Hand-over note: nursery visit, coding toy

The customer supplies nurseries and wants a block-built coding robot kit for children of three to six. The teachers want no tablet and no screen. The child should "write the program" by choosing which electronic blocks to join. The first build is a seated deer with a turning tail. A hand held over one block starts the tail, and the child can reverse it.

What they need:

- 50,000 kits a year, in the middle price range.
- The finished deer stands on a nursery shelf, within 300 mm long, 180 mm wide and 320 mm high in any pose, cable included. A teacher carries several at once, so it weighs at most 700 g.
- The tail makes at least one turn a second while it drives 0.02 N m, because the same drive will turn other builds.
- Children grab and twist it. A hand that turns the tail with 0.15 N m must break nothing. The end of the tail must push a hand with no more than 5 N.
- A three-year-old takes the build apart alone: a small block comes off at 20 N or less.
- Two hours of play on one charge. The nurseries already have 5 V chargers with USB Type-C plugs, and the kit must use them.
- Children will join the electronic blocks the wrong way round. That must do no harm.
- Use is indoors and dry, on tables and carpets.
- It must pass EN 71-1 and EN 62115 for toys from three years.

The customer has no existing blocks that ours must fit. Processes, suppliers and the way that the blocks hold together are ours to choose.

The designer's answer:

**What the nursery will do to it**

Four cases size the design: the tail driving 0.02 N m, the tail blocked by a hand, a hand turning it with 0.15 N m, and a small child pulling blocks apart. Shelf height and battery size set the scale.

**1. A 20 mm grid, fixed by the cell and the shelf**

All blocks share a stud pitch of 20, and a brick is also 20 high, so blocks turned on their side still meet the grid. The deer is 14 pitches high, 280 mm. A pitch of 24 would make it 336, over the limit.

A pitch of 16 fails inside the controller. There the magnets in two opposite walls leave 30.3 mm between them, for a cell of 23 x 27. A module 8 mm narrower would leave 22.3, too little for the cell either way round.

**2. Studs that a three-year-old can pull**

Studs are 10 across and 4.5 high. Tubes and ribs under each brick press 0.02 mm into them. I estimate 12 N to pull off a 2 x 2 brick; this needs a test, since it depends on moulds held to 0.02. Walls are 1.5 and roofs 1.8.

**3. The tail's axis high behind the back**

The tail crank sweeps a radius of 50. With the motor block lying on the baseplate, its axis would be only 30 above the table and the crank would strike the plate. With the block upright, the tail would turn over the back like a propeller. So the block lies between two cradles, which stand on two beams, with its axis 100 above the table. The crank clears the plate's studs by 35 mm.

The crank runs 12 mm behind the rear cradle's studs, so that a finger passes freely. At 0.5 mm a fingertip could enter between the studs, and 14 mm from the axis the push would be about 8 N. So the tail has its own axle, 46.5 long, with a collar that stops a child from pushing the crank back to the studs. The antlers' axles are 26 long. In the tail's place they would end 0.5 mm short of the eye of a crank that touches the studs, and couldn't hold it.

A child who leans on the crank tips the drive off its beams first. With 6 N for each cradle's two studs, half the grip of a 2 x 2 brick, that takes (6 x 70 + 6 x 10) / 26.5 = 18 N at the crank's middle. At the output shaft's end, 34 mm further in, this bends the axle with 0.61 N m. On a section modulus of 16 mm³ that is 38 MPa, and acetal yields at about 65.

The antlers turn by hand on axles with sprung prongs. A grip of some 7 N at a radius of 3 mm gives about 0.02 N m of friction, which holds them upright.

**4. Four small gear stages**

The motor is a brushed N20: 3.7 V, 15,000 rpm, 1.7 mN m at stall. Driving directly, it lacks the torque by a factor of 12. The ratio is 40/10 x 41/11 x 31/10 x 31/10 = 143.

- Speed: 15,000 / 143 = 105 rpm unloaded.
- Stall: 1.7 mN m x 143 x 0.93⁴ = 0.18 N m, with 0.93 for each stage.
- On a spent cell I estimate 0.13 N m and 93 rpm. At 0.02 N m that leaves 93 x (1 - 0.02/0.13) = 79 rpm.

Three stages would each need about 5.2 to 1. With a 10-tooth pinion of module 0.4 the centres would be 12.4 apart. The stud sockets in the block's sides narrow the gear room to 27.4, and a wheel of that size then fits only within about 8 of the output axis. Four stages fit on two steel pins 10.4 apart.

At 0.15 N m the last mesh carries 0.15 / 0.00786 = 19 N. On teeth 5 wide of module 0.5, with a form factor of 0.35, that is about 22 MPa; moist nylon, the weaker of the two, yields at about 45.

The output shaft, 10 across, runs in the shell's roof with 0.2 of play, so that its nylon can swell.

**5. A clutch before the fingers and the teeth**

Two sprung arms in the second wheel rest in two of the twelve notches on the next pinion. They should slip at 0.08 to 0.11 N m on the tail, and by 0.15 when a hand turns it. Both figures are estimates to be tested. On the output itself the clutch would carry 9.6 times the torque: some 32 N at its hub's radius of 3.4, where it now carries 3 N.

The switch module also cuts the motor after 1 s over 0.3 A, or after 60 s of running.

**6. Coding by joining magnets**

Sensor, controller and switch are modules of 40 x 40 x 20 that stand in a row. Plugs would ask a small child to aim, and could be forced. Instead, each joined face has two magnets and three contacts. The magnets should pull 2.5 N against 3 x 0.3 = 0.9 N from the spring pins. Ramps in the controller's lower rim push its neighbours' pins in when the controller goes straight down on its studs.

A module joined upside down meets supply and ground swapped. A diode in the sensor and a MOSFET in the switch module block that.

An infrared emitter and receiver look up for the hand. A slide switch under a knob reverses the motor.

**7. A cell that can swell and can't be reached**

The 430 mAh cell hangs from the controller's deck on foam tape, 1.1 mm clear of the board. Ribs keep it from the magnets and the socket. The Type-C socket sits at half height in the wall. The tail's motor takes 0.14 A and the sensor 0.02 A, so a charge lasts 0.43 / 0.16 = 2.7 h. For two hours that leaves 0.43 / 2 - 0.16 = 0.055 A for the controller itself.

**8. One cable, held at both ends**

A two-core cable of 2.2 mm arches from the motor block to the switch module, past one side of the tail. A crimped stop inside each housing takes the pull, not the solder.

**Making it at 50,000 a year**

- Bricks, housings, cranks and module covers: injection-moulded ABS, with 0.7° of draft and even walls. At this volume the moulds pay, and a moulded stud needs no second operation.
- Slides only where a side feature needs them: adapter, round hub, axle, motor shell and module covers.
- Gears: moulded nylon and acetal, mating in unlike pairs. Each gate is sunk in a pit, clear of the next gear.
- Axles: moulded acetal, for the spring of their prongs.
- Contact and port inserts: nylon. The first bears soldering, the second fills a thin frame.
- Panels: die-cut polycarbonate film.
- Bought: motor, cell, magnets, contacts, switches, optical parts, pins and screws.

**Putting it together**

1. Fit motor, cable, pinion and pins to the gear carrier. Stack the gears, the clutch and the output shaft. Close base and shell with two screws from below.
2. Load magnets and contacts into the inserts, and push these into the covers from inside.
3. Controller: tape in the cell, swing in the finished board socket first, then plug in the cell. Close each module with four screws and stick on its panel.
4. The child builds from the plate up: feet, haunches, supports, beams, neck and head, then the antlers, the tail drive and the row of modules.

For service, four screws open the controller and the cell unplugs. Two screws open the motor block.

**Check against the brief**

- Size: met. 270 of 300 long with an antler turned forward, about 143 of 180 wide with the cable, 280 of 320 high.
- Mass, 700 g: estimated at 540 g; to be weighed.
- One turn a second at 0.02 N m: met by calculation, 79 rpm on a spent cell.
- Hand turning at 0.15 N m: the teeth hold by calculation, at 22 of 45 MPa; the clutch, the axle and the crank are to be tested.
- 5 N at the tail's end: 0.11 / 0.03 = 3.7 N at the inner side of its boss, if the clutch slips as estimated; to be tested.
- Block removal, 20 N: estimated at 12 N for a 2 x 2 brick; to be tested. The modules, held by flats and magnets, still need an estimate.
- Two hours of play: met by calculation if the controller itself takes at most 0.055 A; to be tested once its chip is chosen.
- Type-C charging at 5 V: the socket takes the plug; charging is to be tested with the nurseries' chargers.
- Wrong joining: blocked in the circuit; to be tested.
- EN 71-1 and EN 62115: to be tested, first at the gap between crank and rear cradle. The magnets are glued in and enclosed, and the cell lies behind screws.
- Tables and carpets: the tail stays 50 mm above the table, clear of the pile; standing on soft carpet is to be tested.
- No tablet or screen: none is used, but the controller's chip and firmware aren't in the model yet and must be worked out.
- Price: not costed. Moulds, parts and assembly must be priced before release.

Weak spots that stay open:

- With the motor block held fast, about 30 N across the crank would bend its axle for good. That axle needs a hardened steel core before release.
- Axles and round hubs are small parts, so the box needs the warning for children under three.
- Nothing is sealed, so a spill can reach the boards. The instructions must warn of it.
- The power key needs some 5 N through its panel, which may be stiff for the youngest. A thinner panel must ease it.
- The tail stops after 60 s, and the child must wave again. The customer has yet to be asked whether that suits.

design.py (build123d, millimetres) builds the pieces and their assembly, and ends with product, the parts list, where each made piece names the folder of its shop programs. Its other words: bodies: what moves as one, the first standing still; joins: how the copies of a body hold; joints: a tree, each at 0 in the pose drawn; holds_by: the pair that keeps a setting, or hand, or load; couples: gears, screws, belts and cables; cables: drawn only; order: each copy with the way it comes from, and how far; show: about six seconds of the product at work; comes_out: pulls right out; in_place: wound, tied or threaded where it sits; yearly: how many are made in a year; spec: the ratings, loads, sizes and flows of such a product; turn: leaves its place by turning; drives: what moves each axis; tools: tool points with their payload. Part 1 of 2:

FILE: design.py
"""Coding kit of large studded blocks, built as a seated deer whose tail is turned by the kit's motor block."""
import math
from functools import cache

from build123d import *


# ---- The block system
PITCH = 20  # stud to stud, and the height of a brick
HALF = PITCH / 2
PLAY = 0.2  # a brick is so much smaller than its place on the grid
CORNER = HALF - PLAY / 2
FACE = PITCH - PLAY / 2  # middle of a 2 x 2 brick to its side
WALL = 1.5
ROOF = 1.8
EDGE = 0.5
DRAFT = 0.7
SLOPE = math.tan(math.radians(DRAFT))
STUD_D = 10
STUD_H = 4.5
STUD_EDGE = 0.4
RIB_GRIP = 0.02  # each rib and tube presses so far into a stud: some 12 N for a 2 x 2 brick, from moulds held to 0.02
GRIP = 0.03  # a module's flats and contacts, which give more, press so far
LEAD_IN = 0.3
SET_BACK = 0.5  # ribs and tubes end so far inside the rim
RIB = 1.2
GRIP_RIB = 1.5
TUBE_D = PITCH * math.sqrt(2) - STUD_D  # between four studs
PEG_D = PITCH - STUD_D  # between two studs
HOLE_D = 6.4  # an axle turns in it
PLATE = (12, 6)
PLATE_BORE = 7.6
AXLE_D = 6
AXLE_ARM = 2.8
AXLE_L = 26  # too short to hold the tail's crank at the rear cradle's studs
AXLE_COLLAR = (8.6, 2.5)  # on the tail's axle: across, long
AXLE_CORE = 3.2  # the hole in each end
AXLE_BORE = 2.7  # cores out the shank to an even wall
AXLE_SLOT = (0.7, 4.2)  # two crossed slots leave four sprung prongs round that hole: wide, deep
BEAD_D, BEAD_AT, BEAD_L = 6.3, 0.7, 2.8  # the prongs' tips when free: across, crest from the end, long
AXLE_PLAY = 0.05  # the shank is free in cross bores and in the antler's eye; only the prongs grip, with some 7 N
CROSS_D = AXLE_D + AXLE_PLAY
CROSS_FILLET = 0.5
HUB_STOP = 4.2  # from a round hub's axis to the wall that the axle ends on
HUB_POCKET = (5.2, 6.5, 6.6)  # its cheeks: apart, lower edge, end from the axis
HUB_RIBS = (55, 125, 235, 305)

# ---- Angle adapter, muzzle and head
OVAL_REACH = 1.5 * PITCH  # middle of the brick to the socket's mouth
OVAL = (39.4, 20)
OVAL_RISE = 0.15  # its outside stays flush with the brick's top in spite of the draft
OVAL_WALL = 1.7  # from the grid's outline to the inside of its mouth
OVAL_DEPTH = 12.5
OVAL_RING = (9.5, 5)  # across, below the mouth
OVAL_WEB_BACK = 2.5
MUZZLE_LIP = 4
SOFT_EDGE = 0.8
BAR_WEB = 13  # width of the bridge round the head's tube

# ---- Crank
CRANK_R = 2 * PITCH
CRANK_WALL = 1.4
CRANK_WEB = 1.2
CRANK_NIB = 5.5  # the long pocket's corners end so far from the rings' centres
BOSS_INSET = 0.16
EYE_D = 9
EYE_BACK = 1
EYE_LAND = 2.8  # where the prongs press, the eye has no draft
CRANK_RIB_BACK = 2.7
SOCKET_BACK = 0.4
SOCKET_EASE = 0.2  # a drafted cross socket is so much wider than an axle at its mouth
SOCKET_RIB_BACK = 1.9

# ---- Motor block: z runs from its underside along the output
BLOCK_H = 2 * PITCH
SEAM = HALF
FLOOR = (STUD_H + 0.1, STUD_H + 1.3)  # underside and top of the base's floor
CEILING = BLOCK_H - ROOF
SIDE_SOCKET_D = 15
SIDE_SOCKET_Z = BLOCK_H - HALF
SIDE_SOCKET_FLOOR = 15  # from the axis
SIDE_HOUSING = 1.3  # wall round the socket
SIDE_POCKET = (3.8, 8.4)  # depth, top above the socket's middle
NOTCH = (5, 2.4)  # cable exit: wide, high
NOTCH_ANGLE = 225
SCREW_X = 15.6
SCREW_D, SCREW_L = 2, 10
SCREW_HEAD = (3.8, 1.6)
SCREW_BOSS_D = 4.2
PILOT = (1.6, 7)  # across, deep
LIP_TOP = 15
LEDGE, LEDGE_Y = (2.8, 1.2), 11.2
CABLE_D = 2.2
CORE_D = 0.7
GUIDE = (19, 2.4, 1.3)  # ribs beside the cable, behind its stop: from the axis, long, thick
CABLE_STOP = (5.6, 3.4, 1.8)

# N20 motor can, 12 x 10 x 15
CAN_D, CAN_FLATS, CAN_L = 12, 10, 15
CAN_BOSS_D, CAN_BOSS_H = 4, 0.7
CAN_Z = 7  # its rear face
CAN_FRONT = CAN_Z + CAN_L
TAB_X, TAB = 4.3, (0.3, 1.2, 1)
ROTOR_D, ROTOR_FLAT, ROTOR_END = 1, 0.15, 3  # its shaft: across, depth and length of the flat
MOTOR_RPM = 15000
CAPACITOR = (2, 4, 6.6)  # across, long, beside the motor's axis
CARRIER_T = 1.2
CARRIER_TOP = CAN_FRONT + CARRIER_T
CARRIER_INSET = 1.8  # from the block's outline
SKIRT = 1.4
PIN_D, PIN_L, PIN_SCATTER = 2, 20, 0.5  # ISO 2338, whose length may be so much longer or shorter
PIN_BOSS_D = 4.4
PIN_TIGHT = 0.04
PIN_PLAY = 0.06
PIN_END_ROOM = PIN_SCATTER + 0.15  # over each pin, which is pressed to the floor of its hole in the carrier
SIDE_PIN_TOP, CENTRE_PIN_TOP = 38.4, 37
BRACE_PLAY = 0.1  # between the base's brace and the boss of the centre pin

# Four spur stages, 143 to 1. Each has a module, the teeth of pinion and wheel, and the wheel's profile shift
STAGES = ((0.4, 10, 40, -0.3), (0.4, 11, 41, -0.3), (0.5, 10, 31, 0), (0.5, 10, 31, 0))
PRESSURE_ANGLE, PINION_SHIFT, BACKLASH = 20, 0.3, 0.08
RATIOS = [wheel / pinion for _, pinion, wheel, _ in STAGES]
MOTOR_CENTRES, CENTRES = [m * ((pinion + wheel) / 2 + PINION_SHIFT + shift) for m, pinion, wheel, shift in STAGES[:2]]
SIDE_PIN_ANGLE, MOTOR_ANGLE = 63.5, 175.5  # output to side pin, side pin to motor
WHEEL_Z = (23.5, 25.3, 28.4, 31.3)  # underside of each stage's wheel
WHEEL_W = (1.4, 2.7, 2.5, 5)
END_FLOAT = 0.3
BEARING_Z = WHEEL_Z[3] + WHEEL_W[3] + END_FLOAT  # the shell's two bearing bosses end here
COLLAR_D, COLLAR_H = 3.6, 0.3  # the gears bear on each other by these, clear of teeth and gates
GATE_PIT, SMALL_GATE_PIT, GATE_DEEP = (2.4, 0.9), (1.5, 0.6), 0.35  # a gear's gate is sunk in a pit: across, and the gate's width
GATE_STUB, GATE_R = 0.25, 4.9  # the most that is left of it; from the axis
PINION_W, PINION_L, PINION_HUB_D = 1.6, 4.5, 3
PINION_POST_D = 2.8
PINION_TIGHT = 0.02
OUTPUT_D = 10
OUTPUT_TOP = BLOCK_H + 12.5
OUTPUT_PLAY = 0.2  # in the shell, with room for the nylon to swell
OUTPUT_SOCKET = 13.5  # the axle's depth
OUTPUT_GROOVE = (7.6, 11.2, 3.4)  # cores out the wheel: inside, outside, deep
OUTPUT_GATE_PIT, OUTPUT_GATE_R = (1.6, 0.8), 2.7
OUTPUT_FLUTE = (2, 5.2)  # across, from the axis

# Slip clutch between the second stage's wheel and the third stage's pinion
CLUTCH_HUB_D, CLUTCH_RIM_D, CLUTCH_NOTCHES = 6.8, 12.8, 12
CLUTCH_ARM, CLUTCH_TIP, CLUTCH_ARM_PLAY = 0.8, 1.7, 0.1  # each arm: thick, end beyond the axis, clear of the hub
CLUTCH_NOSE, CLUTCH_NOSE_R, CLUTCH_NOSE_ANGLE = 1, 0.25, 15  # a square that stands on its rounded corner
CLUTCH_BITE = 0.35
CLUTCH_SPOKE = (4, 0.9)  # carries the wheel's own hub, under the pinion: wide, thick
CLUTCH_FOOT_D = 3.8  # that hub
CLUTCH_GATE_R = 2.1  # on the pinion

# ---- Electronic modules: z runs from the underside
DECK = (17.8, 19.2)
RIM = 1.6
RIM_TAB = (14, 1.2)  # long, wide
PANEL_T = 0.15
PANEL_PLAY = 0.1
WINDOW = (11, 5.3, 2.1)  # wide, high, corner
WINDOW_Z = HALF
RAMP = (9, 2, 0.7)  # in the controller's lower rim, for a neighbour's spring pins: wide, high, deep
DECK_SLOT = (7.2, 13)
MODULE_FLOOR = 1.2
BASE_PLAY = 0.05
TOWER_WALL, TOWER_BORE = 1.3, 10.3
MODULE_SCREW = 14.4  # from the middle in x and y
MODULE_PILOT = 9.2
BOARD_Z, BOARD_T = 7.5, 0.8
BOARD_TOP = BOARD_Z + BOARD_T
BOARD_INSET = 1.8  # from the module's outline
BOARD_SHORT, BOARD_SWING = 0.7, 15  # the controller's board is so much shorter at its socket, and swings in by this angle
PROP_X, PROP_L = 4.5, 5  # two ribs under the board's middle, on which the knob's legs bear
TAIL_END = 6.7  # soldered legs end here
INSERT_FACE = FACE - WINDOW_Z * SLOPE
FLANGE_X, FLANGE_T = 18.15, 1.2
FLANGE_SEAT = 18.25  # a flange that lies on the wall reaches so far
FLANGE_Z = (BOARD_TOP + 0.1, 14.2)
FLANGE_LAP = 1.2
INSERT_TIGHT = 0.04
MAGNET_D, MAGNET_T = 6, 3
MAGNET_Y, MAGNET_Z = 7, 13.2
MAGNET_RING, GLUE_PLAY = (7.8, 2.7), 0.05  # across, deep
CONTACT_PITCH, CONTACT_D = 3, 2  # supply, signal, ground
CONTACT_BACK, CONTACT_TAIL_X, TAIL_D = 16.2, 15.5, 0.6
PLUNGER_D = 1.5  # with a ball nose
CONTACT_HOLE = 1
PAD_HEAD = (2.4, 0.5)  # sunk flush in the insert, so that a contact pad can't be pushed in: across, thick
PAD_TAIL = (1.4, 15)  # its straight tail: across, end from the middle
FINGER, FINGER_X, FINGER_T = (2.4, 1), 15.4, 0.1  # spring finger under that tail: long, wide; its middle; strip
USB_SHELL, USB_MOUTH, USB_TONGUE = (8.94, 3.26), (8.34, 2.56), (6.69, 0.7)  # USB Type-C receptacle
USB_L, USB_DEPTH, USB_FRONT = 6.8, 6.2, 19.4  # USB Type-C receptacle
USB_PLAY = 0.24  # in the port's insert
USB_PINS = (0.9, 0.5, 1.1)  # flat tails behind the shell: long, wide, pitch
USB_LEGS = ((15.7, 13.5), 4.35, 1)  # from the middle, to each side, hole
CELL = (23, 27, 8)  # with its protection board
CELL_X = 0.9
CELL_PLAY = 0.4  # to the ribs round it
CELL_RIB = (5, 5)  # long, high
GUARD = (25, 5.6)  # the wall between the cell and the key: long, high
TAPE = (18, 22, 0.3)
CELL_EDGE, INSULATOR_T = 1, 0.1
CELL_SOCKET, CELL_SOCKET_X = (4.25, 5, 2.9), -10.2  # JST SH, three poles, under the board
CELL_PLUG, PLUG_OUT = (5, 4, 1.9), 2  # JST SH; it stands so far out of the socket
LEAD_NOTCH = (3, -14.6, -7.6)  # for the cell's leads, in the board's edge: wide, inner end, y
LEAD_D = 0.6
WIRE_HOLE = 0.9
KEY_AT = (-14.5, 8.2)
KEY_BODY, KEY_H, KEY_STEM_D, KEY_TRAVEL = (3, 4, 1.6), 2.5, 1.8, 0.2
TONGUE, TONGUE_SLOT = (2.6, 11), 0.9  # the key's sprung tongue in the deck: wide, long
KEY_POST_D, KEY_PLAY = 2.2, 0.05
KEY_DISH = (8, 12, 0.35, -13)  # lets the panel give round the tongue's pad: wide, long, deep, x
LAMP_WINDOW = (-13.6, -10.5, 2.4)  # in the deck, under the panel: x, y, across
OPTIC_PITCH = 5.8
OPTIC_D, OPTIC_L, OPTIC_LEGS, OPTIC_HOLE = 3, 5.2, 2.54, 0.8  # T-1 package
OPTIC_Z, OPTIC_LEG, OPTIC_BORE = 13.4, 0.4, 4.2
HOLDER_D = 6.2
SLIDE_BODY = (6.6, 9, 4.5)
SLIDE_LEVER = (1.5, 2, 4)
SLIDE_TRAVEL, SLIDE_PITCH, SLIDE_HOLE = 2, 2.5, 0.9
MOTOR_PADS = ((-7, 8), (7, 8))
KNOB_D, KNOB_H = 6.5, 8
KNOB_SKIRT = (10.6, 17, 1.6)
KNOB_Z = 15.95  # underside of its skirt
KNOB_HUB = (4.4, 2.6)  # across, long
KNOB_LEG, KNOB_FLOAT = (6, 1.2), 0.1  # long, thick; clear of the board
KNOB_PLAY = 0.3  # to the deck's slot at each end of its travel
KNOB_SLOT_D = 7.4  # in the panel

# ---- The build
TAIL_ANGLE = 38
TAIL_GAP = 12  # a finger passes freely between the crank and the rear cradle's studs
TAIL_X = BLOCK_H + STUD_H + TAIL_GAP
TAIL_AXLE_L = TAIL_X + PITCH + HALF - EYE_BACK - OUTPUT_TOP + OUTPUT_SOCKET  # from the output's socket to the outer end of the crank's eye
ANTLER_Y = 41
ANTLER_AXLE_Y = PITCH + HUB_STOP  # its prongs reach the outer end of the antler's eye, so that the solid shank bears
FRONT_X, MODULE_X = -5 * PITCH, 5 * PITCH

BOTTOM = (Align.CENTER, Align.CENTER, Align.MIN)
TOP = (Align.CENTER, Align.CENTER, Align.MAX)


def level(n):
    """Height of the n-th layer of bricks over the table."""
    return HALF + n * PITCH


def polar(radius, angle):
    return Vector(radius, 0, 0).rotate(Axis.Z, angle)


SIDE_PIN = polar(CENTRES, SIDE_PIN_ANGLE)
MOTOR_AXIS = SIDE_PIN + polar(MOTOR_CENTRES, MOTOR_ANGLE)
SCREWS = [(SCREW_X, 0), (-SCREW_X, 0)]
MODULE_SCREWS = [(i * MODULE_SCREW, j * MODULE_SCREW) for i in (1, -1) for j in (1, -1)]
SENSOR_SIDE, SWITCH_SIDE, SPARE_SIDE, PORT_SIDE = 270, 90, 0, 180  # the controller's walls, in degrees round from +x
CONTACT_SIDES = (SENSOR_SIDE, SWITCH_SIDE, SPARE_SIDE)


# ---------------------------------------------------------------- features of the block system
@cache
def outline(nx, ny, inset=0.0):
    """Plan of a block of nx by ny studs."""
    long, wide = nx * PITCH - PLAY - 2 * inset, ny * PITCH - PLAY - 2 * inset
    with BuildSketch() as plan:
        if nx == ny == 1:
            Circle(wide / 2)
        elif min(nx, ny) == 1:
            SlotOverall(max(long, wide), min(long, wide), rotation=90 * (ny > nx))
        else:
            RectangleRounded(long, wide, CORNER - inset)
    return plan.sketch


def block(nx, ny, height, inset=0.0, edge=0.0, z=0.0):
    """The drafted body of a block, or with an inset the room inside it."""
    with BuildPart() as body:
        extrude(Plane.XY.offset(z) * outline(nx, ny, inset), height, taper=DRAFT)
        if edge:
            fillet(body.edges().group_by(Axis.Z)[-1], edge)
    return body.part


@cache
def cross(d=CROSS_D, arm=AXLE_ARM + AXLE_PLAY):
    """Section of a cross bore or of an axle."""
    with BuildSketch() as section:
        Rectangle(2 * d, arm)
        Rectangle(arm, 2 * d)
        fillet(section.vertices().sort_by_distance((0, 0, 0))[:4], CROSS_FILLET)
        Circle(d / 2, mode=Mode.INTERSECT)
    return section.sketch


@cache
def cross_bore(depth):
    """A cross bore from z = 0 downward."""
    with BuildPart() as bore:
        extrude(cross(), -depth)
    return bore.part


@cache
def stud():
    with BuildPart() as body:
        add(post(STUD_D, STUD_H))
        fillet(body.edges().sort_by(Axis.Z)[-1], STUD_EDGE)
    return body.part


@cache
def grip_tube(d, depth):
    """The tube under a block that stands between the studs below; the block's rim is at z = 0."""
    outer, inner = d / 2 + RIB_GRIP + (SET_BACK + LEAD_IN) * SLOPE, d / 2 - RIB
    with BuildPart() as tube:
        with BuildSketch(Plane.XZ):
            Polygon((inner, SET_BACK), (outer - LEAD_IN / 2, SET_BACK), (outer, SET_BACK + LEAD_IN),
                    (d / 2 + RIB_GRIP + depth * SLOPE, depth), (inner - (depth - SET_BACK) * SLOPE, depth), align=None)
        revolve(axis=Axis.Z)
    return tube.part


@cache
def grip_rib(depth, reach=CORNER - WALL / 2):
    """The rib between a wall and a stud that stands at the origin."""
    nose = STUD_D / 2 - RIB_GRIP - (SET_BACK + LEAD_IN) * SLOPE
    thick = GRIP_RIB / 2 + (depth - SET_BACK) * SLOPE
    with BuildPart() as rib:
        with BuildSketch(Plane.XZ):
            Polygon((nose + LEAD_IN, SET_BACK), (reach, SET_BACK), (reach, depth),
                    (STUD_D / 2 - RIB_GRIP - depth * SLOPE, depth), (nose, SET_BACK + LEAD_IN), align=None)
        extrude(amount=thick + 1, both=True)
        with BuildSketch(Plane.YZ):
            Polygon((-GRIP_RIB / 2, SET_BACK), (GRIP_RIB / 2, SET_BACK), (thick, depth), (-thick, depth), align=None)
        extrude(amount=PITCH, mode=Mode.INTERSECT)
    return rib.part


def grid(nx, ny, z=0.0):
    return [Location(((i - (nx - 1) / 2) * PITCH, (j - (ny - 1) / 2) * PITCH, z)) for i in range(nx) for j in range(ny)]


def rib_places(nx, ny):
    """One rib from each outer stud to each wall beside it."""
    x, y = (nx - 1) * HALF, (ny - 1) * HALF
    return ([Pos(side * x, 0) * place * Rot(Z=90 - 90 * side) for side in (1, -1) for place in grid(1, ny)]
            + [Pos(0, side * y) * place * Rot(Z=90 * side) for side in (1, -1) for place in grid(nx, 1)])


def drafted(plan, height):
    """A plan drawn up from z = 0 with the mould's draft."""
    with BuildPart() as body:
        extrude(plan, height, taper=DRAFT)
    return body.part


def blade(long, height, thick=RIB):
    """A drafted rib along x that stands on z = 0; thick is its size at the tip."""
    with BuildPart() as rib:
        with BuildSketch():
            Rectangle(long, thick + 2 * height * SLOPE)
        extrude(amount=height, taper=DRAFT)
    return rib.part


def post(d, height):
    """A drafted round boss or hole that is d across at z = 0."""
    with BuildPart() as boss:
        Cone(d / 2, d / 2 - height * SLOPE, height, align=BOTTOM)
    return boss.part


def hanging(z):
    """A place at height z from which a feature grows downward."""
    return Location((0, 0, z), (180, 0, 0))


# ---------------------------------------------------------------- bricks
@cache
def brick(nx, ny):
    depth = PITCH - ROOF
    with BuildPart() as part:
        add(block(nx, ny, PITCH, edge=EDGE))
        add(block(nx, ny, depth, WALL), mode=Mode.SUBTRACT)
        with Locations(*grid(max(nx - 1, 1), max(ny - 1, 1))):
            add(grip_tube(TUBE_D if min(nx, ny) > 1 else PEG_D, depth))
        with Locations(*rib_places(nx, ny)):
            add(grip_rib(depth))
        with Locations(*grid(nx, ny, PITCH)):
            add(stud())
        with Locations(*grid(nx, ny, PITCH + STUD_H)):
            add(cross_bore(STUD_H + ROOF), mode=Mode.SUBTRACT)
        if min(nx, ny) > 1:
            with Locations(*grid(nx - 1, ny - 1, PITCH)):
                Hole(HOLE_D / 2, ROOF + 1)
    return part.part


def make_brick_2x8():
    return brick(8, 2)


def make_brick_2x4():
    return brick(4, 2)


def make_brick_2x2():
    return brick(2, 2)


def make_brick_1x2():
    return brick(1, 2)


def make_baseplate():
    nx, ny = PLATE
    depth = HALF - ROOF
    with BuildPart() as part:
        add(block(nx, ny, HALF, edge=EDGE))
        add(block(nx, ny, depth, WALL), mode=Mode.SUBTRACT)
        with Locations(*grid(nx - 1, ny - 1)):
            add(grip_tube(TUBE_D, depth))
        with Locations(*rib_places(nx, ny)):
            add(grip_rib(depth))
        with Locations(*grid(nx, ny, HALF)):
            add(stud())
        with Locations(*grid(nx, ny)):
            with Locations(hanging(HALF + STUD_H)):
                add(post(PLATE_BORE, STUD_H), mode=Mode.SUBTRACT)
    return part.part


def oval_socket():
    """The adapter's socket for two studs; its mouth is at z = 0, and it is as long as from there to the brick's first studs."""
    long = OVAL_REACH - HALF
    with BuildSketch() as plan:
        SlotOverall(*OVAL, rotation=90)
    with BuildPart() as part:
        with Locations(Pos(-OVAL_RISE, 0) * hanging(long)):
            add(drafted(plan.sketch, long))
        add(block(1, 2, OVAL_DEPTH, OVAL_WALL), mode=Mode.SUBTRACT)
        add(grip_tube(PEG_D, OVAL_DEPTH))
        with Locations(*rib_places(1, 2)):
            add(grip_rib(OVAL_DEPTH))
        with Locations(hanging(OVAL_DEPTH)):
            with Locations(*grid(1, 2)):
                add(post(OVAL_RING[0], OVAL_DEPTH - OVAL_RING[1]))
            with PolarLocations((PEG_D / 2 + CORNER - WALL) / 2, 2):
                add(blade(CORNER - PEG_D / 2, OVAL_DEPTH - OVAL_WEB_BACK))
        with Locations(*grid(1, 2, OVAL_RING[1])):
            add(drafted(cross(), OVAL_DEPTH - OVAL_RING[1]), mode=Mode.SUBTRACT)
    return part.part


def make_angle_adapter():
    with BuildPart() as part:
        with Locations(Location((-OVAL_REACH, 0, HALF), (0, 90, 0))):
            add(oval_socket())
        split(bisect_by=Plane.XY.offset(PITCH), keep=Keep.BOTTOM)
        add(block(2, 2, PITCH, WALL / 2), mode=Mode.SUBTRACT)
        add(brick(2, 2))
    return part.part


def muzzle_slope(below=0.0):
    """The plane of the sloping face, or one so far under it."""
    return Plane((-HALF, 0, PITCH), x_dir=(0, 1, 0), z_dir=(MUZZLE_LIP - PITCH, 0, PITCH)).offset(-below)


def make_muzzle():
    depth = PITCH - ROOF
    with BuildPart() as room:
        add(block(3, 2, depth, WALL))
        split(bisect_by=muzzle_slope(ROOF), keep=Keep.BOTTOM)
        with Locations(*grid(2, 1)):
            add(grip_tube(TUBE_D, depth), mode=Mode.SUBTRACT)
        with Locations(*rib_places(3, 2)):
            add(grip_rib(depth), mode=Mode.SUBTRACT)
    with BuildPart() as part:
        add(block(3, 2, PITCH))
        split(bisect_by=muzzle_slope(), keep=Keep.BOTTOM)
        fillet([e for f in part.faces() if f.normal_at().Z > 0.5 for e in f.edges()], EDGE)
        add(room.part, mode=Mode.SUBTRACT)
        with Locations((HALF, 0, PITCH)):
            Hole(HOLE_D / 2, ROOF + 1)
            with Locations(*grid(2, 2)):
                add(stud())
            with Locations(*grid(2, 2, STUD_H)):
                add(cross_bore(STUD_H + ROOF), mode=Mode.SUBTRACT)
    return part.part


HEAD_PARTING = PITCH - EDGE
HEAD_H = PITCH + HALF


def make_head():
    """A 2 x 2 brick that carries a 1 x 3 bar across its middle."""
    depth, bar_depth = PITCH - ROOF, HEAD_H - ROOF
    with BuildPart() as part:
        with Locations(hanging(HEAD_PARTING)):
            add(block(2, 2, HEAD_PARTING))
        extrude(Plane.XY.offset(HEAD_PARTING) * outline(2, 2), EDGE)
        chamfer(part.edges().group_by(Axis.Z)[-1], EDGE - 0.1)
        add(block(1, 3, HEAD_H - HEAD_PARTING, PLAY / 4, EDGE, HEAD_PARTING))
        add(block(2, 2, depth, WALL), mode=Mode.SUBTRACT)
        with BuildSketch(Plane.XY.offset(depth)):  # the bar is hollow on both sides of the tube
            add(outline(1, 3, WALL))
            Rectangle(PITCH, 2 * (FACE - WALL - PLAY), mode=Mode.INTERSECT)
            Rectangle(PITCH, BAR_WEB, mode=Mode.SUBTRACT)
            Circle(TUBE_D / 2 + PLAY, mode=Mode.SUBTRACT)
        extrude(amount=bar_depth - depth, taper=DRAFT, mode=Mode.SUBTRACT)
        with BuildSketch(Plane.XY.offset(HEAD_PARTING)):  # and under both overhangs
            add(outline(1, 3, WALL))
            Rectangle(PITCH, 2 * PITCH, mode=Mode.SUBTRACT)
        extrude(amount=bar_depth - HEAD_PARTING, taper=DRAFT, mode=Mode.SUBTRACT)
        with Locations((0, 0, depth)):
            add(post(TUBE_D - 2 * RIB - 2 * PLAY, bar_depth - depth), mode=Mode.SUBTRACT)
        add(grip_tube(TUBE_D, depth))
        with Locations(*rib_places(2, 2)):
            add(grip_rib(depth))
        with Locations((0, 0, HEAD_H)):
            Hole(HOLE_D / 2, ROOF + 1)
            with Locations((0, PITCH), (0, -PITCH)):
                add(stud())
                with Locations(hanging(STUD_H)):
                    add(drafted(cross(), STUD_H), mode=Mode.SUBTRACT)
    return part.part


def hub_pocket():
    """Two cheeks and an end wall that hang from a round hub's roof, braced by two of its ribs."""
    apart, low, reach = HUB_POCKET
    with BuildPart() as pocket:
        with BuildSketch(Plane.XY.offset(low)):
            with Locations((HUB_STOP + PLAY - RIB, 0)):
                Rectangle(CORNER, apart + 2 * RIB, align=(Align.MIN, Align.CENTER))
            with Locations((HUB_STOP + PLAY, 0)):
                Rectangle(CORNER, apart, align=(Align.MIN, Align.CENTER), mode=Mode.SUBTRACT)
            Circle(reach, mode=Mode.INTERSECT)
        extrude(amount=PITCH - ROOF - low, taper=-DRAFT)
    return pocket.part


def hub_bore():
    """The side stud's cross bore; it runs straight through the cheeks, and opens with the draft from the wall's inside outward."""
    with BuildPart() as bore:
        with BuildSketch(Plane.YZ.offset(CORNER - WALL)) as section:
            with Locations((0, HALF)):
                add(cross())
        extrude(amount=HUB_STOP + WALL - CORNER)
        extrude(section.sketch, WALL + STUD_H, taper=-DRAFT)
    return bore.part


def make_round_hub():
    """A round brick with a second stud on its side, toward +x."""
    depth = PITCH - ROOF
    side_stud = Location((CORNER + STUD_H, 0, HALF), (0, 90, 0))
    with BuildPart() as part:
        add(block(1, 1, PITCH, edge=EDGE))
        with Locations(side_stud):
            Cylinder(STUD_D / 2, CORNER, align=TOP)
        fillet(part.edges().filter_by(GeomType.CIRCLE).sort_by(Axis.X)[-1], STUD_EDGE)
        add(block(1, 1, depth, WALL), mode=Mode.SUBTRACT)
        add(hub_pocket())
        add(hub_bore(), mode=Mode.SUBTRACT)
        with Locations(*[Rot(Z=angle) for angle in HUB_RIBS]):
            add(grip_rib(depth))
        with Locations((0, 0, PITCH)):
            add(stud())
        with Locations((0, 0, PITCH + STUD_H)):
            add(cross_bore(STUD_H + ROOF), mode=Mode.SUBTRACT)
    return part.part


def pronged_axle(long, collar=False):
    """Its prongs are drawn free, and so reach 0.12 into the bores that they press on."""
    shank, crest, nose = AXLE_D / 2, BEAD_D / 2, AXLE_D / 2 - LEAD_IN
    with BuildPart() as part:
        with BuildSketch(Plane.XZ):
            end = [(0, 0), (nose, 0), (crest, BEAD_AT), (shank, BEAD_L)]
            Polygon(*end, *[(r, long - z) for r, z in reversed(end)], align=None)
        revolve(axis=Axis.Z)
        extrude(cross(2 * AXLE_D, AXLE_ARM), long, mode=Mode.INTERSECT)
        if collar:  # it ends on the crank's eye
            with Locations((0, 0, long - HALF + 2 * EYE_BACK)):
                Cone(AXLE_D / 2 - LEAD_IN, AXLE_COLLAR[0] / 2, AXLE_COLLAR[1], align=TOP)
        with Locations(Location(), hanging(long)):
            add(post(AXLE_CORE, AXLE_SLOT[1]), mode=Mode.SUBTRACT)
            add(post(AXLE_BORE, long / 2), mode=Mode.SUBTRACT)
            with PolarLocations(0, 2, 45, 180):
                add(blade(2 * AXLE_D, AXLE_SLOT[1], AXLE_SLOT[0]), mode=Mode.SUBTRACT)
    return part.part


def make_axle():
    return pronged_axle(AXLE_L)


def make_tail_axle():
    """Its collar keeps the crank away from the rear cradle's studs."""
    return pronged_axle(TAIL_AXLE_L, collar=True)


def crank_socket_walls():
    """Plan of the two sprung walls in a crank's boss."""
    with BuildSketch() as plan:
        Rectangle(AXLE_ARM + 2 * RIB + LEAD_IN, 2 * CROSS_D)
        Circle(CROSS_D / 2 + RIB + PLAY, mode=Mode.INTERSECT)
        Rectangle(2 * CORNER - 1.6 * CRANK_WALL, AXLE_ARM + 2 * RIB + LEAD_IN)
        Circle(CORNER - CRANK_WALL / 2, mode=Mode.INTERSECT)
    return plan.sketch


def crank_socket_slot():
    """Plan of the slot between those walls, with the cross bore in its middle."""
    with BuildSketch() as plan:
        Rectangle(AXLE_ARM + SOCKET_EASE, 2 * CROSS_D)
        Circle(CROSS_D / 2 + PLAY / 2, mode=Mode.INTERSECT)
        Rectangle(PITCH, AXLE_ARM + SOCKET_EASE)
        Circle(CORNER - CRANK_WALL - PLAY, mode=Mode.INTERSECT)
    return plan.sketch


def crank_pockets():
    """Plan of the arm's two pockets: inside the ring at its root, and between that ring and the boss."""
    with BuildSketch() as plan:
        with Locations((CRANK_R / 2, 0)):
            Rectangle(CRANK_R - 2 * CRANK_NIB, 2 * (CORNER - CRANK_WALL))
        with Locations((0, 0), (CRANK_R, 0)):
            Circle(CORNER + PLAY / 4, mode=Mode.SUBTRACT)
        Circle(CORNER - CRANK_WALL)
    return plan.sketch


def crank(keyed):
    """The root's eye is at the origin and the boss along +x; both faces are ribbed, with a web between them."""
    arm_deep, boss_deep = (HALF - CRANK_WEB) / 2, (PITCH - CRANK_WEB) / 2
    with BuildPart() as part:
        with Locations((CRANK_R / 2, 0)):
            add(block(3, 1, HALF))
        with Locations((CRANK_R, 0)):
            add(block(1, 1, HALF, BOSS_INSET, z=HALF))
        for face in (Location(), hanging(HALF)):
            with Locations(face):
                add(drafted(crank_pockets(), arm_deep), mode=Mode.SUBTRACT)
            with Locations(face * hanging(arm_deep)):
                with Locations((0, 0), (PITCH, 0)):
                    add(post(EYE_D + 2 * (arm_deep - EYE_BACK) * SLOPE, arm_deep - EYE_BACK))
                    add(blade(2 * CORNER - CRANK_WALL, arm_deep - CRANK_RIB_BACK), rotation=(0, 0, 90))
                with Locations((HALF + CRANK_WALL / 2, 0)):
                    add(blade(CRANK_R, arm_deep - CRANK_RIB_BACK))
        for face, wall in ((Pos(CRANK_R, 0), CRANK_WALL), (Pos(CRANK_R, 0) * hanging(PITCH), CRANK_WALL + BOSS_INSET)):
            with Locations(face):
                add(post(2 * (CORNER - wall), boss_deep), mode=Mode.SUBTRACT)
            with Locations(face * hanging(boss_deep)):
                add(drafted(crank_socket_walls(), boss_deep - SOCKET_BACK))
                add(blade(2 * CORNER - CRANK_WALL, boss_deep - SOCKET_RIB_BACK), rotation=(0, 0, 90))
            with Locations(face):
                add(drafted(crank_socket_slot(), PITCH / 2), mode=Mode.SUBTRACT)
        with Locations(Pos(PITCH, 0), Pos(PITCH, 0) * hanging(HALF)):
            add(post(AXLE_D + PLAY, HALF / 2), mode=Mode.SUBTRACT)
        with BuildSketch(Plane.XY.offset(HALF - EYE_BACK - EYE_LAND)) as eye:
            if keyed:
                add(cross())
            else:
                Circle(CROSS_D / 2)
        extrude(amount=HALF, mode=Mode.SUBTRACT)
        extrude(eye.sketch, -HALF, taper=-DRAFT, mode=Mode.SUBTRACT)
        with Locations((0, 0, EYE_BACK)):
            Cone(CROSS_D / 2 + LEAD_IN, CROSS_D / 2 - LEAD_IN, 2 * LEAD_IN, align=BOTTOM, mode=Mode.SUBTRACT)
    return part.part


def make_antler():
    return crank(keyed=False)


def make_tail():
    return crank(keyed=True)


# ---------------------------------------------------------------- motor block
def side_plane(side, x):
    """A plane at the side socket that looks toward the block's axis; its y is the block's z."""
    return Plane((side * x, 0, SIDE_SOCKET_Z), x_dir=(0, -side, 0), z_dir=(-side, 0, 0))


def side_pockets():
    """Plan of the two pockets that core out the wall over a side socket."""
    with BuildSketch() as pockets:
        Rectangle(SIDE_SOCKET_D, SIDE_POCKET[1], align=(Align.CENTER, Align.MIN))
        Circle(SIDE_SOCKET_D / 2 + RIB, mode=Mode.SUBTRACT)
        fillet([v for v in pockets.vertices() if abs(v.X) < SIDE_SOCKET_D / 2 - 0.1 or v.Y < SIDE_POCKET[1] - 0.1], PLAY)
    return pockets.sketch


def side_housing():
    """The wall round a side socket, on the +x side; it runs up to the roof, so that the core draws out."""
    radius, inner = SIDE_SOCKET_D / 2 + SIDE_HOUSING, SIDE_SOCKET_FLOOR - SIDE_HOUSING
    rise, lean = CEILING - SIDE_SOCKET_Z, (CEILING - SIDE_SOCKET_Z) * SLOPE
    with BuildPart() as part:
        with BuildSketch(side_plane(1, FACE - WALL / 2)):
            with BuildLine():
                Polyline((-radius, 0), (-radius - lean, rise), (radius + lean, rise), (radius, 0))
                ThreePointArc((radius, 0), (0, -radius), (-radius, 0))
            make_face()
        extrude(amount=HALF)
        split(bisect_by=Plane((inner, 0, CEILING), z_dir=(1, 0, SLOPE)))
    return part.part


def screw_boss(height):
    """A boss at the +x wall that stands on z = 0 and is joined fully to that wall."""
    with BuildPart() as boss:
        with BuildSketch():
            with Locations((SCREW_X, 0)):
                Circle(SCREW_BOSS_D / 2 + height * SLOPE)
                Rectangle(FACE - WALL / 2 - SCREW_X, SCREW_BOSS_D + 2 * height * SLOPE, align=(Align.MIN, Align.CENTER))
        extrude(amount=height, taper=DRAFT)
    return boss.part


def cable_notch():
    with BuildPart() as notch:
        with Locations(Rot(Z=NOTCH_ANGLE) * Pos(GUIDE[0], 0, SEAM)):
            Box(HALF, *NOTCH, align=(Align.MIN, Align.CENTER, Align.MIN))
    return notch.part


def make_motor_shell():
    socket_deep, rib_long = FACE - SIDE_SOCKET_FLOOR, (SIDE_SOCKET_D - STUD_D + RIB) / 2
    with BuildPart() as part:
        add(block(2, 2, BLOCK_H - SEAM, edge=EDGE, z=SEAM))
        add(block(2, 2, CEILING - SEAM, WALL, z=SEAM), mode=Mode.SUBTRACT)
        with PolarLocations(0, 2):
            add(side_housing())
            with Locations(hanging(CEILING)):
                add(screw_boss(CEILING - SEAM))
            with Locations(*[Pos(FACE - WALL - LEDGE[0] / 2 + LEAD_IN, y) * hanging(CEILING) for y in (LEDGE_Y, -LEDGE_Y)]):
                add(blade(LEDGE[0], CEILING - CARRIER_TOP, LEDGE[1]))  # holds the carrier down
        for side in (1, -1):
            with Locations(side_plane(side, FACE).location):
                add(post(SIDE_SOCKET_D, socket_deep), mode=Mode.SUBTRACT)
                with Locations(hanging(socket_deep)):
                    with PolarLocations((STUD_D + rib_long) / 2 - RIB_GRIP - socket_deep * SLOPE, 4):
                        add(blade(rib_long, socket_deep - SET_BACK))
            extrude(side_plane(side, FACE) * side_pockets(), SIDE_POCKET[0], mode=Mode.SUBTRACT)
        with Locations(*[Pos(x, y) * hanging(SEAM) for x, y in SCREWS]):
            Hole(PILOT[0] / 2, PILOT[1])
        with Locations(*grid(2, 2, BLOCK_H)):
            add(stud())
            with Locations(hanging(STUD_H)):
                add(drafted(cross(), STUD_H), mode=Mode.SUBTRACT)
        with Locations(Pos(MOTOR_AXIS) * hanging(CEILING)):
            add(post(PINION_POST_D, CEILING - WHEEL_Z[0] - PINION_L - END_FLOAT))  # keeps the pinion from walking off
        with Locations(hanging(CEILING)):  # bearing bosses of the output shaft and the side pin
            add(post(OUTPUT_D + 2 * WALL, CEILING - BEARING_Z))
            with Locations((SIDE_PIN.X, -SIDE_PIN.Y)):
                add(post(PIN_BOSS_D, CEILING - BEARING_Z))
        with Locations(hanging(BEARING_Z)):
            CounterSinkHole((OUTPUT_D + OUTPUT_PLAY) / 2, OUTPUT_D / 2 + LEAD_IN, BLOCK_H - BEARING_Z, 90)
        with Locations(Pos(SIDE_PIN) * hanging(BEARING_Z)):
            CounterSinkHole((PIN_D + PIN_TIGHT) / 2, PIN_D / 2 + PLAY, SIDE_PIN_TOP + PIN_END_ROOM - BEARING_Z, 90)
        add(cable_notch(), mode=Mode.SUBTRACT)
    return part.part


def corner_band(inset, height):
    """The base's lips or the carrier's skirts, standing on z = 0: along two walls, and open toward the cable's corner."""
    lean = height * SLOPE
    with BuildPart() as band:
        add(block(2, 2, height, inset))
        with Locations(hanging(height)):
            add(block(2, 2, height, inset + SKIRT - lean), mode=Mode.SUBTRACT)
            add(blade(2 * BLOCK_H, height, PITCH), mode=Mode.SUBTRACT)
            with Locations((-PITCH, 0)):
                add(blade(PITCH + 2 * lean, height, 2 * BLOCK_H), mode=Mode.SUBTRACT)
    return band.part


def brace():
    """A rib from lip to lip under both gear pins, standing on z = 0. Its pad takes a push on the output shaft from the centre pin's boss.."""
    long, high = 2 * (FACE - WALL - SKIRT / 2) / math.sin(math.radians(SIDE_PIN_ANGLE)), LIP_TOP - FLOOR[1]
    pad = CENTRE_PIN_TOP - PIN_L - RIB - BRACE_PLAY - LIP_TOP
    with BuildPart() as rib:
        add(blade(long, high))
        with Locations((0, 0, high)):
            add(blade(PIN_BOSS_D, pad, RIB - 2 * pad * SLOPE))
    return rib.part


def make_motor_base():
    under, floor = FLOOR
    with BuildPart() as part:
        add(block(2, 2, SEAM))
        add(block(2, 2, under, WALL), mode=Mode.SUBTRACT)
        add(grip_tube(TUBE_D, under + PLAY))
        with Locations(*rib_places(2, 2)):
            add(grip_rib(under + PLAY))
        with Locations(hanging(SEAM)):
            add(block(2, 2, SEAM - floor, WALL + PLAY / 2), mode=Mode.SUBTRACT)
        with Locations((0, 0, floor)):
            add(corner_band(WALL, LIP_TOP - floor))
            add(brace(), rotation=(0, 0, SIDE_PIN_ANGLE))
            with PolarLocations(0, 2):
                add(screw_boss(SEAM - floor))
            with Locations(MOTOR_AXIS):  # seat of the motor's rear bearing
                Cylinder(CAN_BOSS_D / 2 + RIB, CAN_Z - floor, align=BOTTOM)
                Cylinder((CAN_BOSS_D + PLAY / 2) / 2, CAN_Z - floor, align=BOTTOM, mode=Mode.SUBTRACT)
            with Locations(*[Rot(Z=NOTCH_ANGLE) * Pos(GUIDE[0], side * (NOTCH[1] + GUIDE[2]) / 2) for side in (1, -1)]):
                add(blade(GUIDE[1], SEAM + NOTCH[1] + LEAD_IN - floor, GUIDE[2]))
        with Locations(*[(x, y, SEAM) for x, y in SCREWS]):
            Hole((SCREW_D + PLAY) / 2, SEAM - under)
    return part.part


def make_gear_carrier():
    """Holds the motor by its boss and flats, and both gear pins."""
    skirt = CAN_FRONT - LIP_TOP
    with BuildPart() as part:
        with BuildSketch(Plane.XY.offset(CAN_FRONT)):
            add(outline(2, 2, CARRIER_INSET))
            with PolarLocations(SIDE_SOCKET_FLOOR - SIDE_HOUSING - PLAY / 2, 2):
                Rectangle(HALF, SIDE_SOCKET_D + 2 * (SIDE_HOUSING + PLAY), align=(Align.MIN, Align.CENTER), mode=Mode.SUBTRACT)
            with Locations(*SCREWS):
                Circle(SCREW_BOSS_D / 2 + SET_BACK, mode=Mode.SUBTRACT)
        extrude(amount=CARRIER_T)
        with Locations(hanging(CAN_FRONT)):
            add(corner_band(CARRIER_INSET, skirt))
        with Locations(Pos(MOTOR_AXIS.X - 1, MOTOR_AXIS.Y) * hanging(CAN_FRONT)):
            for side, thick in ((1, SKIRT), (-1, SKIRT + SET_BACK)):  # the outer cheek joins the skirt
                with Locations((0, side * (CAN_FLATS + PIN_TIGHT + thick) / 2)):
                    add(blade(CAN_FLATS / 2, skirt, thick - 2 * skirt * SLOPE))
        for at, top in ((Vector(), CENTRE_PIN_TOP), (SIDE_PIN, SIDE_PIN_TOP)):
            with Locations(Pos(at) * hanging(CAN_FRONT)):
                add(post(PIN_BOSS_D, CAN_FRONT - top + PIN_L + RIB))
            with Locations(Pos(at) * Pos(Z=CARRIER_TOP)):
                Cylinder(COLLAR_D / 2, WHEEL_Z[0] - CARRIER_TOP, align=BOTTOM)
            with Locations(Pos(at) * Pos(Z=WHEEL_Z[0])):
                CounterSinkHole((PIN_D - PIN_TIGHT) / 2, PIN_D / 2 + PLAY, WHEEL_Z[0] - top + PIN_L, 90)
        with Locations(Pos(MOTOR_AXIS) * hanging(CAN_FRONT)):
            CounterSinkHole((CAN_BOSS_D + PIN_TIGHT) / 2, CAN_BOSS_D / 2 + PLAY, CARRIER_T, 90)
    return part.part


@cache
def spur(module, teeth, shift):
    """Plan of an involute spur gear with a tooth on +x and fully rounded roots."""
    alpha = math.radians(PRESSURE_ANGLE)
    pitch_r = module * teeth / 2
    base, tip, root = pitch_r * math.cos(alpha), pitch_r + module * (1 + shift), pitch_r - module * (1.25 - shift)
    form = max(base, root + module / 2)
    thick = module * (math.pi / 2 + 2 * shift * math.tan(alpha)) - BACKLASH / 2

    def flank(r, side):
        roll = math.acos(min(base / r, 1))
        half = thick / (2 * pitch_r) + math.tan(alpha) - alpha - math.tan(roll) + roll
        return polar(r, side * math.degrees(half))

    with BuildLine() as tooth:
        for side in (-1, 1):
            ThreePointArc(flank(form, side), flank((form + tip) / 2, side), flank(tip, side))
        Line(flank(tip, -1), flank(tip, 1))
        ThreePointArc(flank(form, 1), polar(root, 180 / teeth), flank(form, -1).rotate(Axis.Z, 360 / teeth))
    with BuildSketch() as plan:
        make_face([edge.rotate(Axis.Z, 360 * k / teeth) for k in range(teeth) for edge in tooth.edges()])
    return plan.sketch


def pinion_plan(stage):
    module, teeth, _, _ = STAGES[stage]
    return spur(module, teeth, PINION_SHIFT)


def wheel_plan(stage):
    module, _, teeth, shift = STAGES[stage]
    return spur(module, teeth, shift)


def gate_pit(d, gate):
    """The pit in a face at z = 0, in which the gate's stub stays clear of all that runs past."""
    with BuildPart() as pit:
        Cone(d / 2, (d - GATE_DEEP / 2) / 2, GATE_DEEP, align=BOTTOM)
        with Locations((0, 0, GATE_DEEP)):
            Cylinder(gate / 2, GATE_STUB, align=TOP, mode=Mode.SUBTRACT)
    return pit.part


def rotor_section(tight=0.0):
    with BuildSketch() as section:
        Circle((ROTOR_D - tight) / 2)
        with Locations((ROTOR_D / 2 - ROTOR_FLAT, 0)):
            Rectangle(ROTOR_D, ROTOR_D, align=(Align.MIN, Align.CENTER), mode=Mode.SUBTRACT)
    return section.sketch


def make_motor_pinion():
    """Pressed on the motor's shaft, whose flat drives it."""
    with BuildPart() as part:
        extrude(pinion_plan(0), PINION_W)
        with Locations((0, 0, PINION_W)):
            Cylinder(PINION_HUB_D / 2, PINION_L - PINION_W, align=BOTTOM)
        extrude(rotor_section(PINION_TIGHT), ROTOR_END + PLAY, mode=Mode.SUBTRACT)
        Cone(ROTOR_D / 2 + PLAY, ROTOR_D / 2 - PLAY, 2 * PLAY, align=BOTTOM, mode=Mode.SUBTRACT)
        with Locations(hanging(PINION_L)):
            add(gate_pit(*SMALL_GATE_PIT), mode=Mode.SUBTRACT)
    return part.part


def compound_gear(stage, top, collar=0.0):
    """The wheel of one stage under the pinion of the next."""
    with BuildPart() as part:
        extrude(wheel_plan(stage), WHEEL_W[stage])
        extrude(pinion_plan(stage + 1), top - collar - WHEEL_Z[stage])
        if collar:
            Cylinder(COLLAR_D / 2, top - WHEEL_Z[stage], align=BOTTOM)
        with Locations((0, GATE_R)):
            add(gate_pit(*GATE_PIT), mode=Mode.SUBTRACT)
        with Locations(hanging(0)):
            CounterSinkHole((PIN_D + PIN_PLAY) / 2, PIN_D / 2 + PLAY, PITCH, 90)
    return part.part


def make_first_gear():
    return compound_gear(0, WHEEL_Z[2], COLLAR_H)


def make_third_gear():
    return compound_gear(2, BEARING_Z - END_FLOAT)


def clutch_noses(angles, corner=0.0):
    """Plan of the wheel's noses or, with sharp corners, of the notches that they rest in."""
    crest = CLUTCH_NOSE / math.sqrt(2) - CLUTCH_NOSE_R * (math.sqrt(2) - 1)
    with BuildSketch() as plan:
        with Locations(*[Rot(Z=angle) * Pos(CLUTCH_HUB_D / 2 - CLUTCH_BITE + crest, 0) for angle in angles]):
            if corner:
                RectangleRounded(CLUTCH_NOSE, CLUTCH_NOSE, corner, rotation=45)
            else:
                Rectangle(CLUTCH_NOSE + PIN_TIGHT, CLUTCH_NOSE + PIN_TIGHT, rotation=45)
    return plan.sketch


def make_clutch_wheel():
    """A toothed ring whose hub runs on the centre pin and stands on the carrier, under the clutch pinion.
    Its two sprung arms mirror each other, so that they click over the pinion's notches at one torque both ways.."""
    wide, thick = CLUTCH_SPOKE
    foot = WHEEL_Z[1] - WHEEL_Z[0]
    with BuildPart() as part:
        extrude(wheel_plan(1), WHEEL_W[1])
        Hole(CLUTCH_RIM_D / 2)
        with BuildSketch():
            with Locations((0, CLUTCH_TIP)):
                with GridLocations(CLUTCH_HUB_D + 2 * CLUTCH_ARM_PLAY + CLUTCH_ARM, 0, 2, 1):
                    Rectangle(CLUTCH_ARM, CLUTCH_RIM_D, align=(Align.CENTER, Align.MAX))
            add(clutch_noses((CLUTCH_NOSE_ANGLE, 180 - CLUTCH_NOSE_ANGLE), CLUTCH_NOSE_R))
            Rectangle(wide, 2 * CLUTCH_RIM_D)
            Circle(CLUTCH_RIM_D / 2 + PLAY, mode=Mode.INTERSECT)
        extrude(amount=WHEEL_W[1])
        with BuildSketch(Plane.XY.offset(thick)):
            Circle(CLUTCH_HUB_D / 2 + LEAD_IN)
            Rectangle(wide + PLAY, CLUTCH_RIM_D, mode=Mode.INTERSECT)
        extrude(amount=WHEEL_W[1], mode=Mode.SUBTRACT)
        Cylinder(CLUTCH_FOOT_D / 2, foot, align=TOP)
        with Locations(Pos(0, GATE_R) * hanging(WHEEL_W[1])):
            add(gate_pit(*SMALL_GATE_PIT), mode=Mode.SUBTRACT)
        with Locations(hanging(-foot)):
            CounterSinkHole((PIN_D + PIN_PLAY) / 2, PIN_D / 2 + PLAY, PITCH, 90)
    return part.part


def make_clutch_pinion():
    """Stands on z = 0 with its notched hub, and runs loose on the centre pin."""
    high = WHEEL_Z[3] - WHEEL_Z[1] - CLUTCH_SPOKE[1]
    with BuildPart() as part:
        with BuildSketch():
            Circle(CLUTCH_HUB_D / 2)
            add(clutch_noses([CLUTCH_NOSE_ANGLE + 360 * k / CLUTCH_NOTCHES for k in range(CLUTCH_NOTCHES)]), mode=Mode.SUBTRACT)
        extrude(amount=WHEEL_W[1] - CLUTCH_SPOKE[1])
        extrude(pinion_plan(2), high - COLLAR_H)
        Cylinder(COLLAR_D / 2, high, align=BOTTOM)
        with Locations((0, CLUTCH_GATE_R)):
            add(gate_pit(*SMALL_GATE_PIT), mode=Mode.SUBTRACT)
        with Locations(hanging(0)):
            CounterSinkHole((PIN_D + PIN_PLAY) / 2, PIN_D / 2 + PLAY, PITCH, 90)
    return part.part

def make_output_shaft():
    """Stands on z = 0 with the last stage's wheel, which also keeps it under the shell's roof."""
    journal, top = BLOCK_H - WHEEL_Z[3], OUTPUT_TOP - WHEEL_Z[3]
    inside, outside, deep = OUTPUT_GROOVE
    ease = AXLE_PLAY + 2 * OUTPUT_SOCKET * SLOPE
    with BuildPart() as part:
        extrude(wheel_plan(3), WHEEL_W[3])
        Cylinder(OUTPUT_D / 2, journal, align=BOTTOM)
        with Locations((0, 0, journal)):
            add(post(OUTPUT_D, top - journal))
        chamfer(part.edges().sort_by(Axis.Z)[-1], LEAD_IN)
        with Locations(hanging(top)):
            with PolarLocations(OUTPUT_FLUTE[1], 4, 45):
                add(post(OUTPUT_FLUTE[0], top - journal - SET_BACK), mode=Mode.SUBTRACT)
            add(drafted(cross(AXLE_D + ease, AXLE_ARM + ease), OUTPUT_SOCKET), mode=Mode.SUBTRACT)
            Cone(CROSS_D / 2 + LEAD_IN, CROSS_D / 2 - LEAD_IN, 2 * LEAD_IN, align=BOTTOM, mode=Mode.SUBTRACT)
        with BuildSketch():
            Circle(outside / 2)
            Circle(inside / 2, mode=Mode.SUBTRACT)
        extrude(amount=deep, taper=DRAFT, mode=Mode.SUBTRACT)
        with Locations((0, OUTPUT_GATE_R)):
            add(gate_pit(*OUTPUT_GATE_PIT), mode=Mode.SUBTRACT)
        with Locations(hanging(0)):
            CounterSinkHole((PIN_D + PIN_PLAY) / 2, PIN_D / 2 + PLAY, CENTRE_PIN_TOP + PIN_END_ROOM - WHEEL_Z[3], 90)
    return part.part


def make_motor_can():
    """Its front face lies on z = 0."""
    with BuildPart() as part:
        with BuildSketch():
            Circle(CAN_D / 2)
            Rectangle(CAN_D, CAN_FLATS, mode=Mode.INTERSECT)
        extrude(amount=-CAN_L)
        chamfer(part.edges().group_by(Axis.Z)[-1], LEAD_IN)
        Cylinder(CAN_BOSS_D / 2, CAN_BOSS_H, align=BOTTOM)
        with Locations((0, 0, -CAN_L)):
            Cylinder(CAN_BOSS_D / 2, CAN_BOSS_H, align=TOP)
            with Locations((TAB_X, 0), (-TAB_X, 0)):
                Box(*TAB, align=TOP)
        with Locations((0, 0, CAN_BOSS_H)):
            Hole(ROTOR_D / 2 + 0.02, CAN_L)
    return part.part


def make_motor_rotor():
    """The motor's shaft; the can's front face lies on z = 0."""
    shoulder = WHEEL_Z[0] - CAN_FRONT
    with BuildPart() as part:
        with Locations((0, 0, shoulder)):
            Cylinder(ROTOR_D / 2, CAN_L, align=TOP)
        extrude(Plane.XY.offset(shoulder) * rotor_section(), ROTOR_END)
    return part.part


def make_cable_stop():
    """Crimped on the cable's sheath inside each housing, so that a pull doesn't reach the soldered ends."""
    with BuildPart() as part:
        with BuildSketch():
            SlotOverall(*CABLE_STOP[:2])
            Circle(CABLE_D / 2, mode=Mode.SUBTRACT)
        extrude(amount=CABLE_STOP[2])
    return part.part


def make_capacitor():
    """Axial leads, bent to the motor's tabs; the origin is midway between these."""
    d, long, beside = CAPACITOR
    wire = 0.4
    x = TAB_X - (TAB[0] + wire) / 2
    with BuildPart() as part:
        with BuildLine() as lead:
            FilletPolyline((-x, TAB[1] / 2), (-x, -beside), (x, -beside), (x, TAB[1] / 2), radius=1)
        with BuildSketch(Plane((-x, TAB[1] / 2, 0), z_dir=(0, -1, 0))):
            Circle(wire / 2)
        sweep(path=lead.line)
        with Locations((0, -beside, d / 4)):
            Cylinder(d / 2, long, rotation=(0, 90, 0))
    return part.part


def make_gear_pin():
    with BuildPart() as part:
        Cylinder(PIN_D / 2, PIN_L, align=BOTTOM)
        chamfer(part.edges().filter_by(GeomType.CIRCLE), PIN_D / 10)
    return part.part


def make_screw():
    d, high = SCREW_HEAD
    with BuildPart() as part:
        Cylinder(d / 2, high, align=BOTTOM)
        fillet(part.edges().sort_by(Axis.Z)[-1], high / 2)
        Cylinder(SCREW_D / 2, SCREW_L, align=TOP)
        chamfer(part.edges().sort_by(Axis.Z)[0], 0.8 * SCREW_D, 0.4 * SCREW_D, reference=part.faces().filter_by(GeomType.CYLINDER).sort_by(Axis.Z)[0])
        with Locations((0, 0, high)):
            with PolarLocations(0, 2, angular_range=180):
                Box(0.6 * d, 0.12 * d, 0.6 * high, align=TOP, mode=Mode.SUBTRACT)
    return part.part


# ---------------------------------------------------------------- electronic modules
def wall_plane(x, z=WINDOW_Z):
    """A plane at a module's +x wall that looks outward; its y is the module's z."""
    return Plane((x, 0, z), x_dir=(0, 1, 0), z_dir=(1, 0, 0))


def panel_outline(gap=0.0):
    """Plan of the recess in a module's top, with the rim's two tabs."""
    long, wide = RIM_TAB
    inside = FACE - RIM
    with BuildSketch() as plan:
        add(outline(2, 2, RIM + gap))
        with PolarLocations(inside - gap, 2, 90):
            Trapezoid(long + 4 * wide + gap, 2 * wide, 45, rotation=90, mode=Mode.SUBTRACT)
    return plan.sketch


def module_room():
    return block(2, 2, DECK[0], WALL)


def corner_plan(d):
    """Plan of a boss or a recess round the screw in the (+x, +y) corner, which runs on into that corner."""
    with BuildSketch() as plan:
        with Locations(Location((MODULE_SCREW, MODULE_SCREW), 45)):
            Circle(d / 2)
            Rectangle(HALF, d, align=(Align.MIN, Align.CENTER))
    return plan.sketch


def module_cover():
    """Its four corner bosses take the screws that clamp the base and the board."""
    high = DECK[0] - BOARD_TOP
    with BuildPart() as bosses:
        with PolarLocations(0, 4):
            with Locations(hanging(DECK[0])):
                add(drafted(corner_plan(SCREW_BOSS_D + 2 * high * SLOPE), high))
        add(block(2, 2, PITCH, WALL / 2), mode=Mode.INTERSECT)
    with BuildPart() as part:
        add(block(2, 2, PITCH, edge=EDGE))
        add(module_room(), mode=Mode.SUBTRACT)
        add(bosses.part)
        with Locations(*[(x, y, BOARD_TOP) for x, y in MODULE_SCREWS]):
            add(post(PILOT[0] + MODULE_PILOT * SLOPE, MODULE_PILOT), mode=Mode.SUBTRACT)
            Cone(SCREW_D / 2, SCREW_D / 2 - LEAD_IN, LEAD_IN, align=BOTTOM, mode=Mode.SUBTRACT)
        extrude(Plane.XY.offset(DECK[1]) * panel_outline(), PITCH - DECK[1], mode=Mode.SUBTRACT)
        for turn in range(0, 360, 90):
            with BuildSketch(Plane(Rot(Z=turn) * wall_plane(FACE - 2 * WALL).location)):
                RectangleRounded(*WINDOW)
            extrude(amount=3 * WALL, mode=Mode.SUBTRACT)
    return part.part


def make_module_cover():
    with BuildPart() as part:
        add(module_cover())
        with BuildSketch(Plane.XY.offset(DECK[0])):  # for the optics or the knob
            SlotOverall(DECK_SLOT[1], DECK_SLOT[0], rotation=90)
        extrude(amount=DECK[1] - DECK[0], mode=Mode.SUBTRACT)
    return part.part


def rim_ramp():
    """Cut from the lower rim of the +x wall: it pushes a neighbour's spring pins in as the module goes down on its studs."""
    wide, high, deep = RAMP
    with BuildPart() as ramp:
        with BuildSketch(Plane.XZ):
            Polygon((FACE - deep, 0), (FACE + deep, 0), (FACE + deep, 2 * high), align=None)
        extrude(amount=wide / 2, both=True)
    return ramp.part


def make_controller_cover():
    """The deck is whole over the cell. The key's tongue and the lamps' window lie beside it, behind a wall.."""
    (wide, long), (x, y) = TONGUE, KEY_AT
    with BuildPart() as part:
        add(module_cover())
        for side in CONTACT_SIDES:
            add(rim_ramp(), rotation=(0, 0, side), mode=Mode.SUBTRACT)
        with Locations(Pos(CELL_X, 0) * hanging(DECK[0])):  # these keep the cell from the magnets, the contacts and the socket
            for side, (rib_l, rib_h) in ((-1, GUARD), (1, CELL_RIB)):
                with Locations((side * (CELL[0] / 2 + CELL_PLAY + RIB / 2), 0)):
                    add(blade(rib_l, rib_h, RIB - 2 * rib_h * SLOPE), rotation=(0, 0, 90))
            with Locations(*[(-CELL_X, side * (CELL[1] / 2 + CELL_PLAY + RIB / 2)) for side in (1, -1)]):
                add(blade(*CELL_RIB, RIB - 2 * CELL_RIB[1] * SLOPE))
        with BuildSketch(Plane.XY.offset(DECK[1])):
            with Locations((KEY_DISH[3], y - wide / 2)):
                SlotOverall(KEY_DISH[1], KEY_DISH[0], rotation=90)
            with Locations(KEY_AT):
                Circle(wide / 2 - PLAY, mode=Mode.SUBTRACT)
        extrude(amount=-KEY_DISH[2], mode=Mode.SUBTRACT)
        with BuildSketch(Plane.XY.offset(DECK[0])):
            for across, mode in ((wide + 2 * TONGUE_SLOT, Mode.ADD), (wide, Mode.SUBTRACT)):
                with Locations(KEY_AT):
                    Circle(across / 2, mode=mode)
                    Rectangle(across, long, align=(Align.CENTER, Align.MAX), mode=mode)
            with Locations(LAMP_WINDOW[:2]):
                Circle(LAMP_WINDOW[2] / 2)
        extrude(amount=DECK[1] - DECK[0], mode=Mode.SUBTRACT)
        with Locations(Pos(x, y) * hanging(DECK[0])):
            add(post(KEY_POST_D, DECK[0] - BOARD_TOP - KEY_H - KEY_PLAY))
    return part.part


def base_room():
    return block(2, 2, BOARD_Z, WALL + BASE_PLAY)


def make_module_base():
    """Closes a module from below and carries the board."""
    socket, across = STUD_H + PLAY / 2, PITCH + STUD_D - 2 * GRIP
    recess = SCREW_HEAD[0] + 2 * PLAY
    with BuildPart() as sockets:
        with Locations(*grid(2, 2)):
            add(post(TOWER_BORE, socket))
        add(blade(across, socket, across - 2 * socket * SLOPE), mode=Mode.INTERSECT)
    with BuildPart() as part:
        Box(2 * FACE, 2 * FACE, MODULE_FLOOR, align=BOTTOM)
        with Locations(*grid(2, 2)):
            add(post(TOWER_BORE + 2 * TOWER_WALL, socket + MODULE_FLOOR))
        with PolarLocations(0, 4):
            add(drafted(corner_plan(recess + 2 * RIB), BOARD_Z))
        with GridLocations(2 * PROP_X, 0, 2, 1):
            add(blade(PROP_L, BOARD_Z), rotation=(0, 0, 90))
        add(base_room(), mode=Mode.INTERSECT)
        add(sockets.part, mode=Mode.SUBTRACT)
        with Locations(*grid(2, 2)):
            Cone(TOWER_BORE / 2 + LEAD_IN, TOWER_BORE / 2 - LEAD_IN, 2 * LEAD_IN, align=BOTTOM, mode=Mode.SUBTRACT)
        with PolarLocations(0, 4):
            add(drafted(corner_plan(recess), BOARD_Z - MODULE_FLOOR), mode=Mode.SUBTRACT)
        with Locations(*[(x, y, BOARD_Z) for x, y in MODULE_SCREWS]):
            Hole((SCREW_D + PLAY) / 2, MODULE_FLOOR)
    return part.part


def optics_outline(d):
    with BuildSketch() as plan:
        with GridLocations(0, OPTIC_PITCH, 1, 2):
            Circle(d / 2)
        Rectangle(d / 2, OPTIC_PITCH)
    return plan.sketch
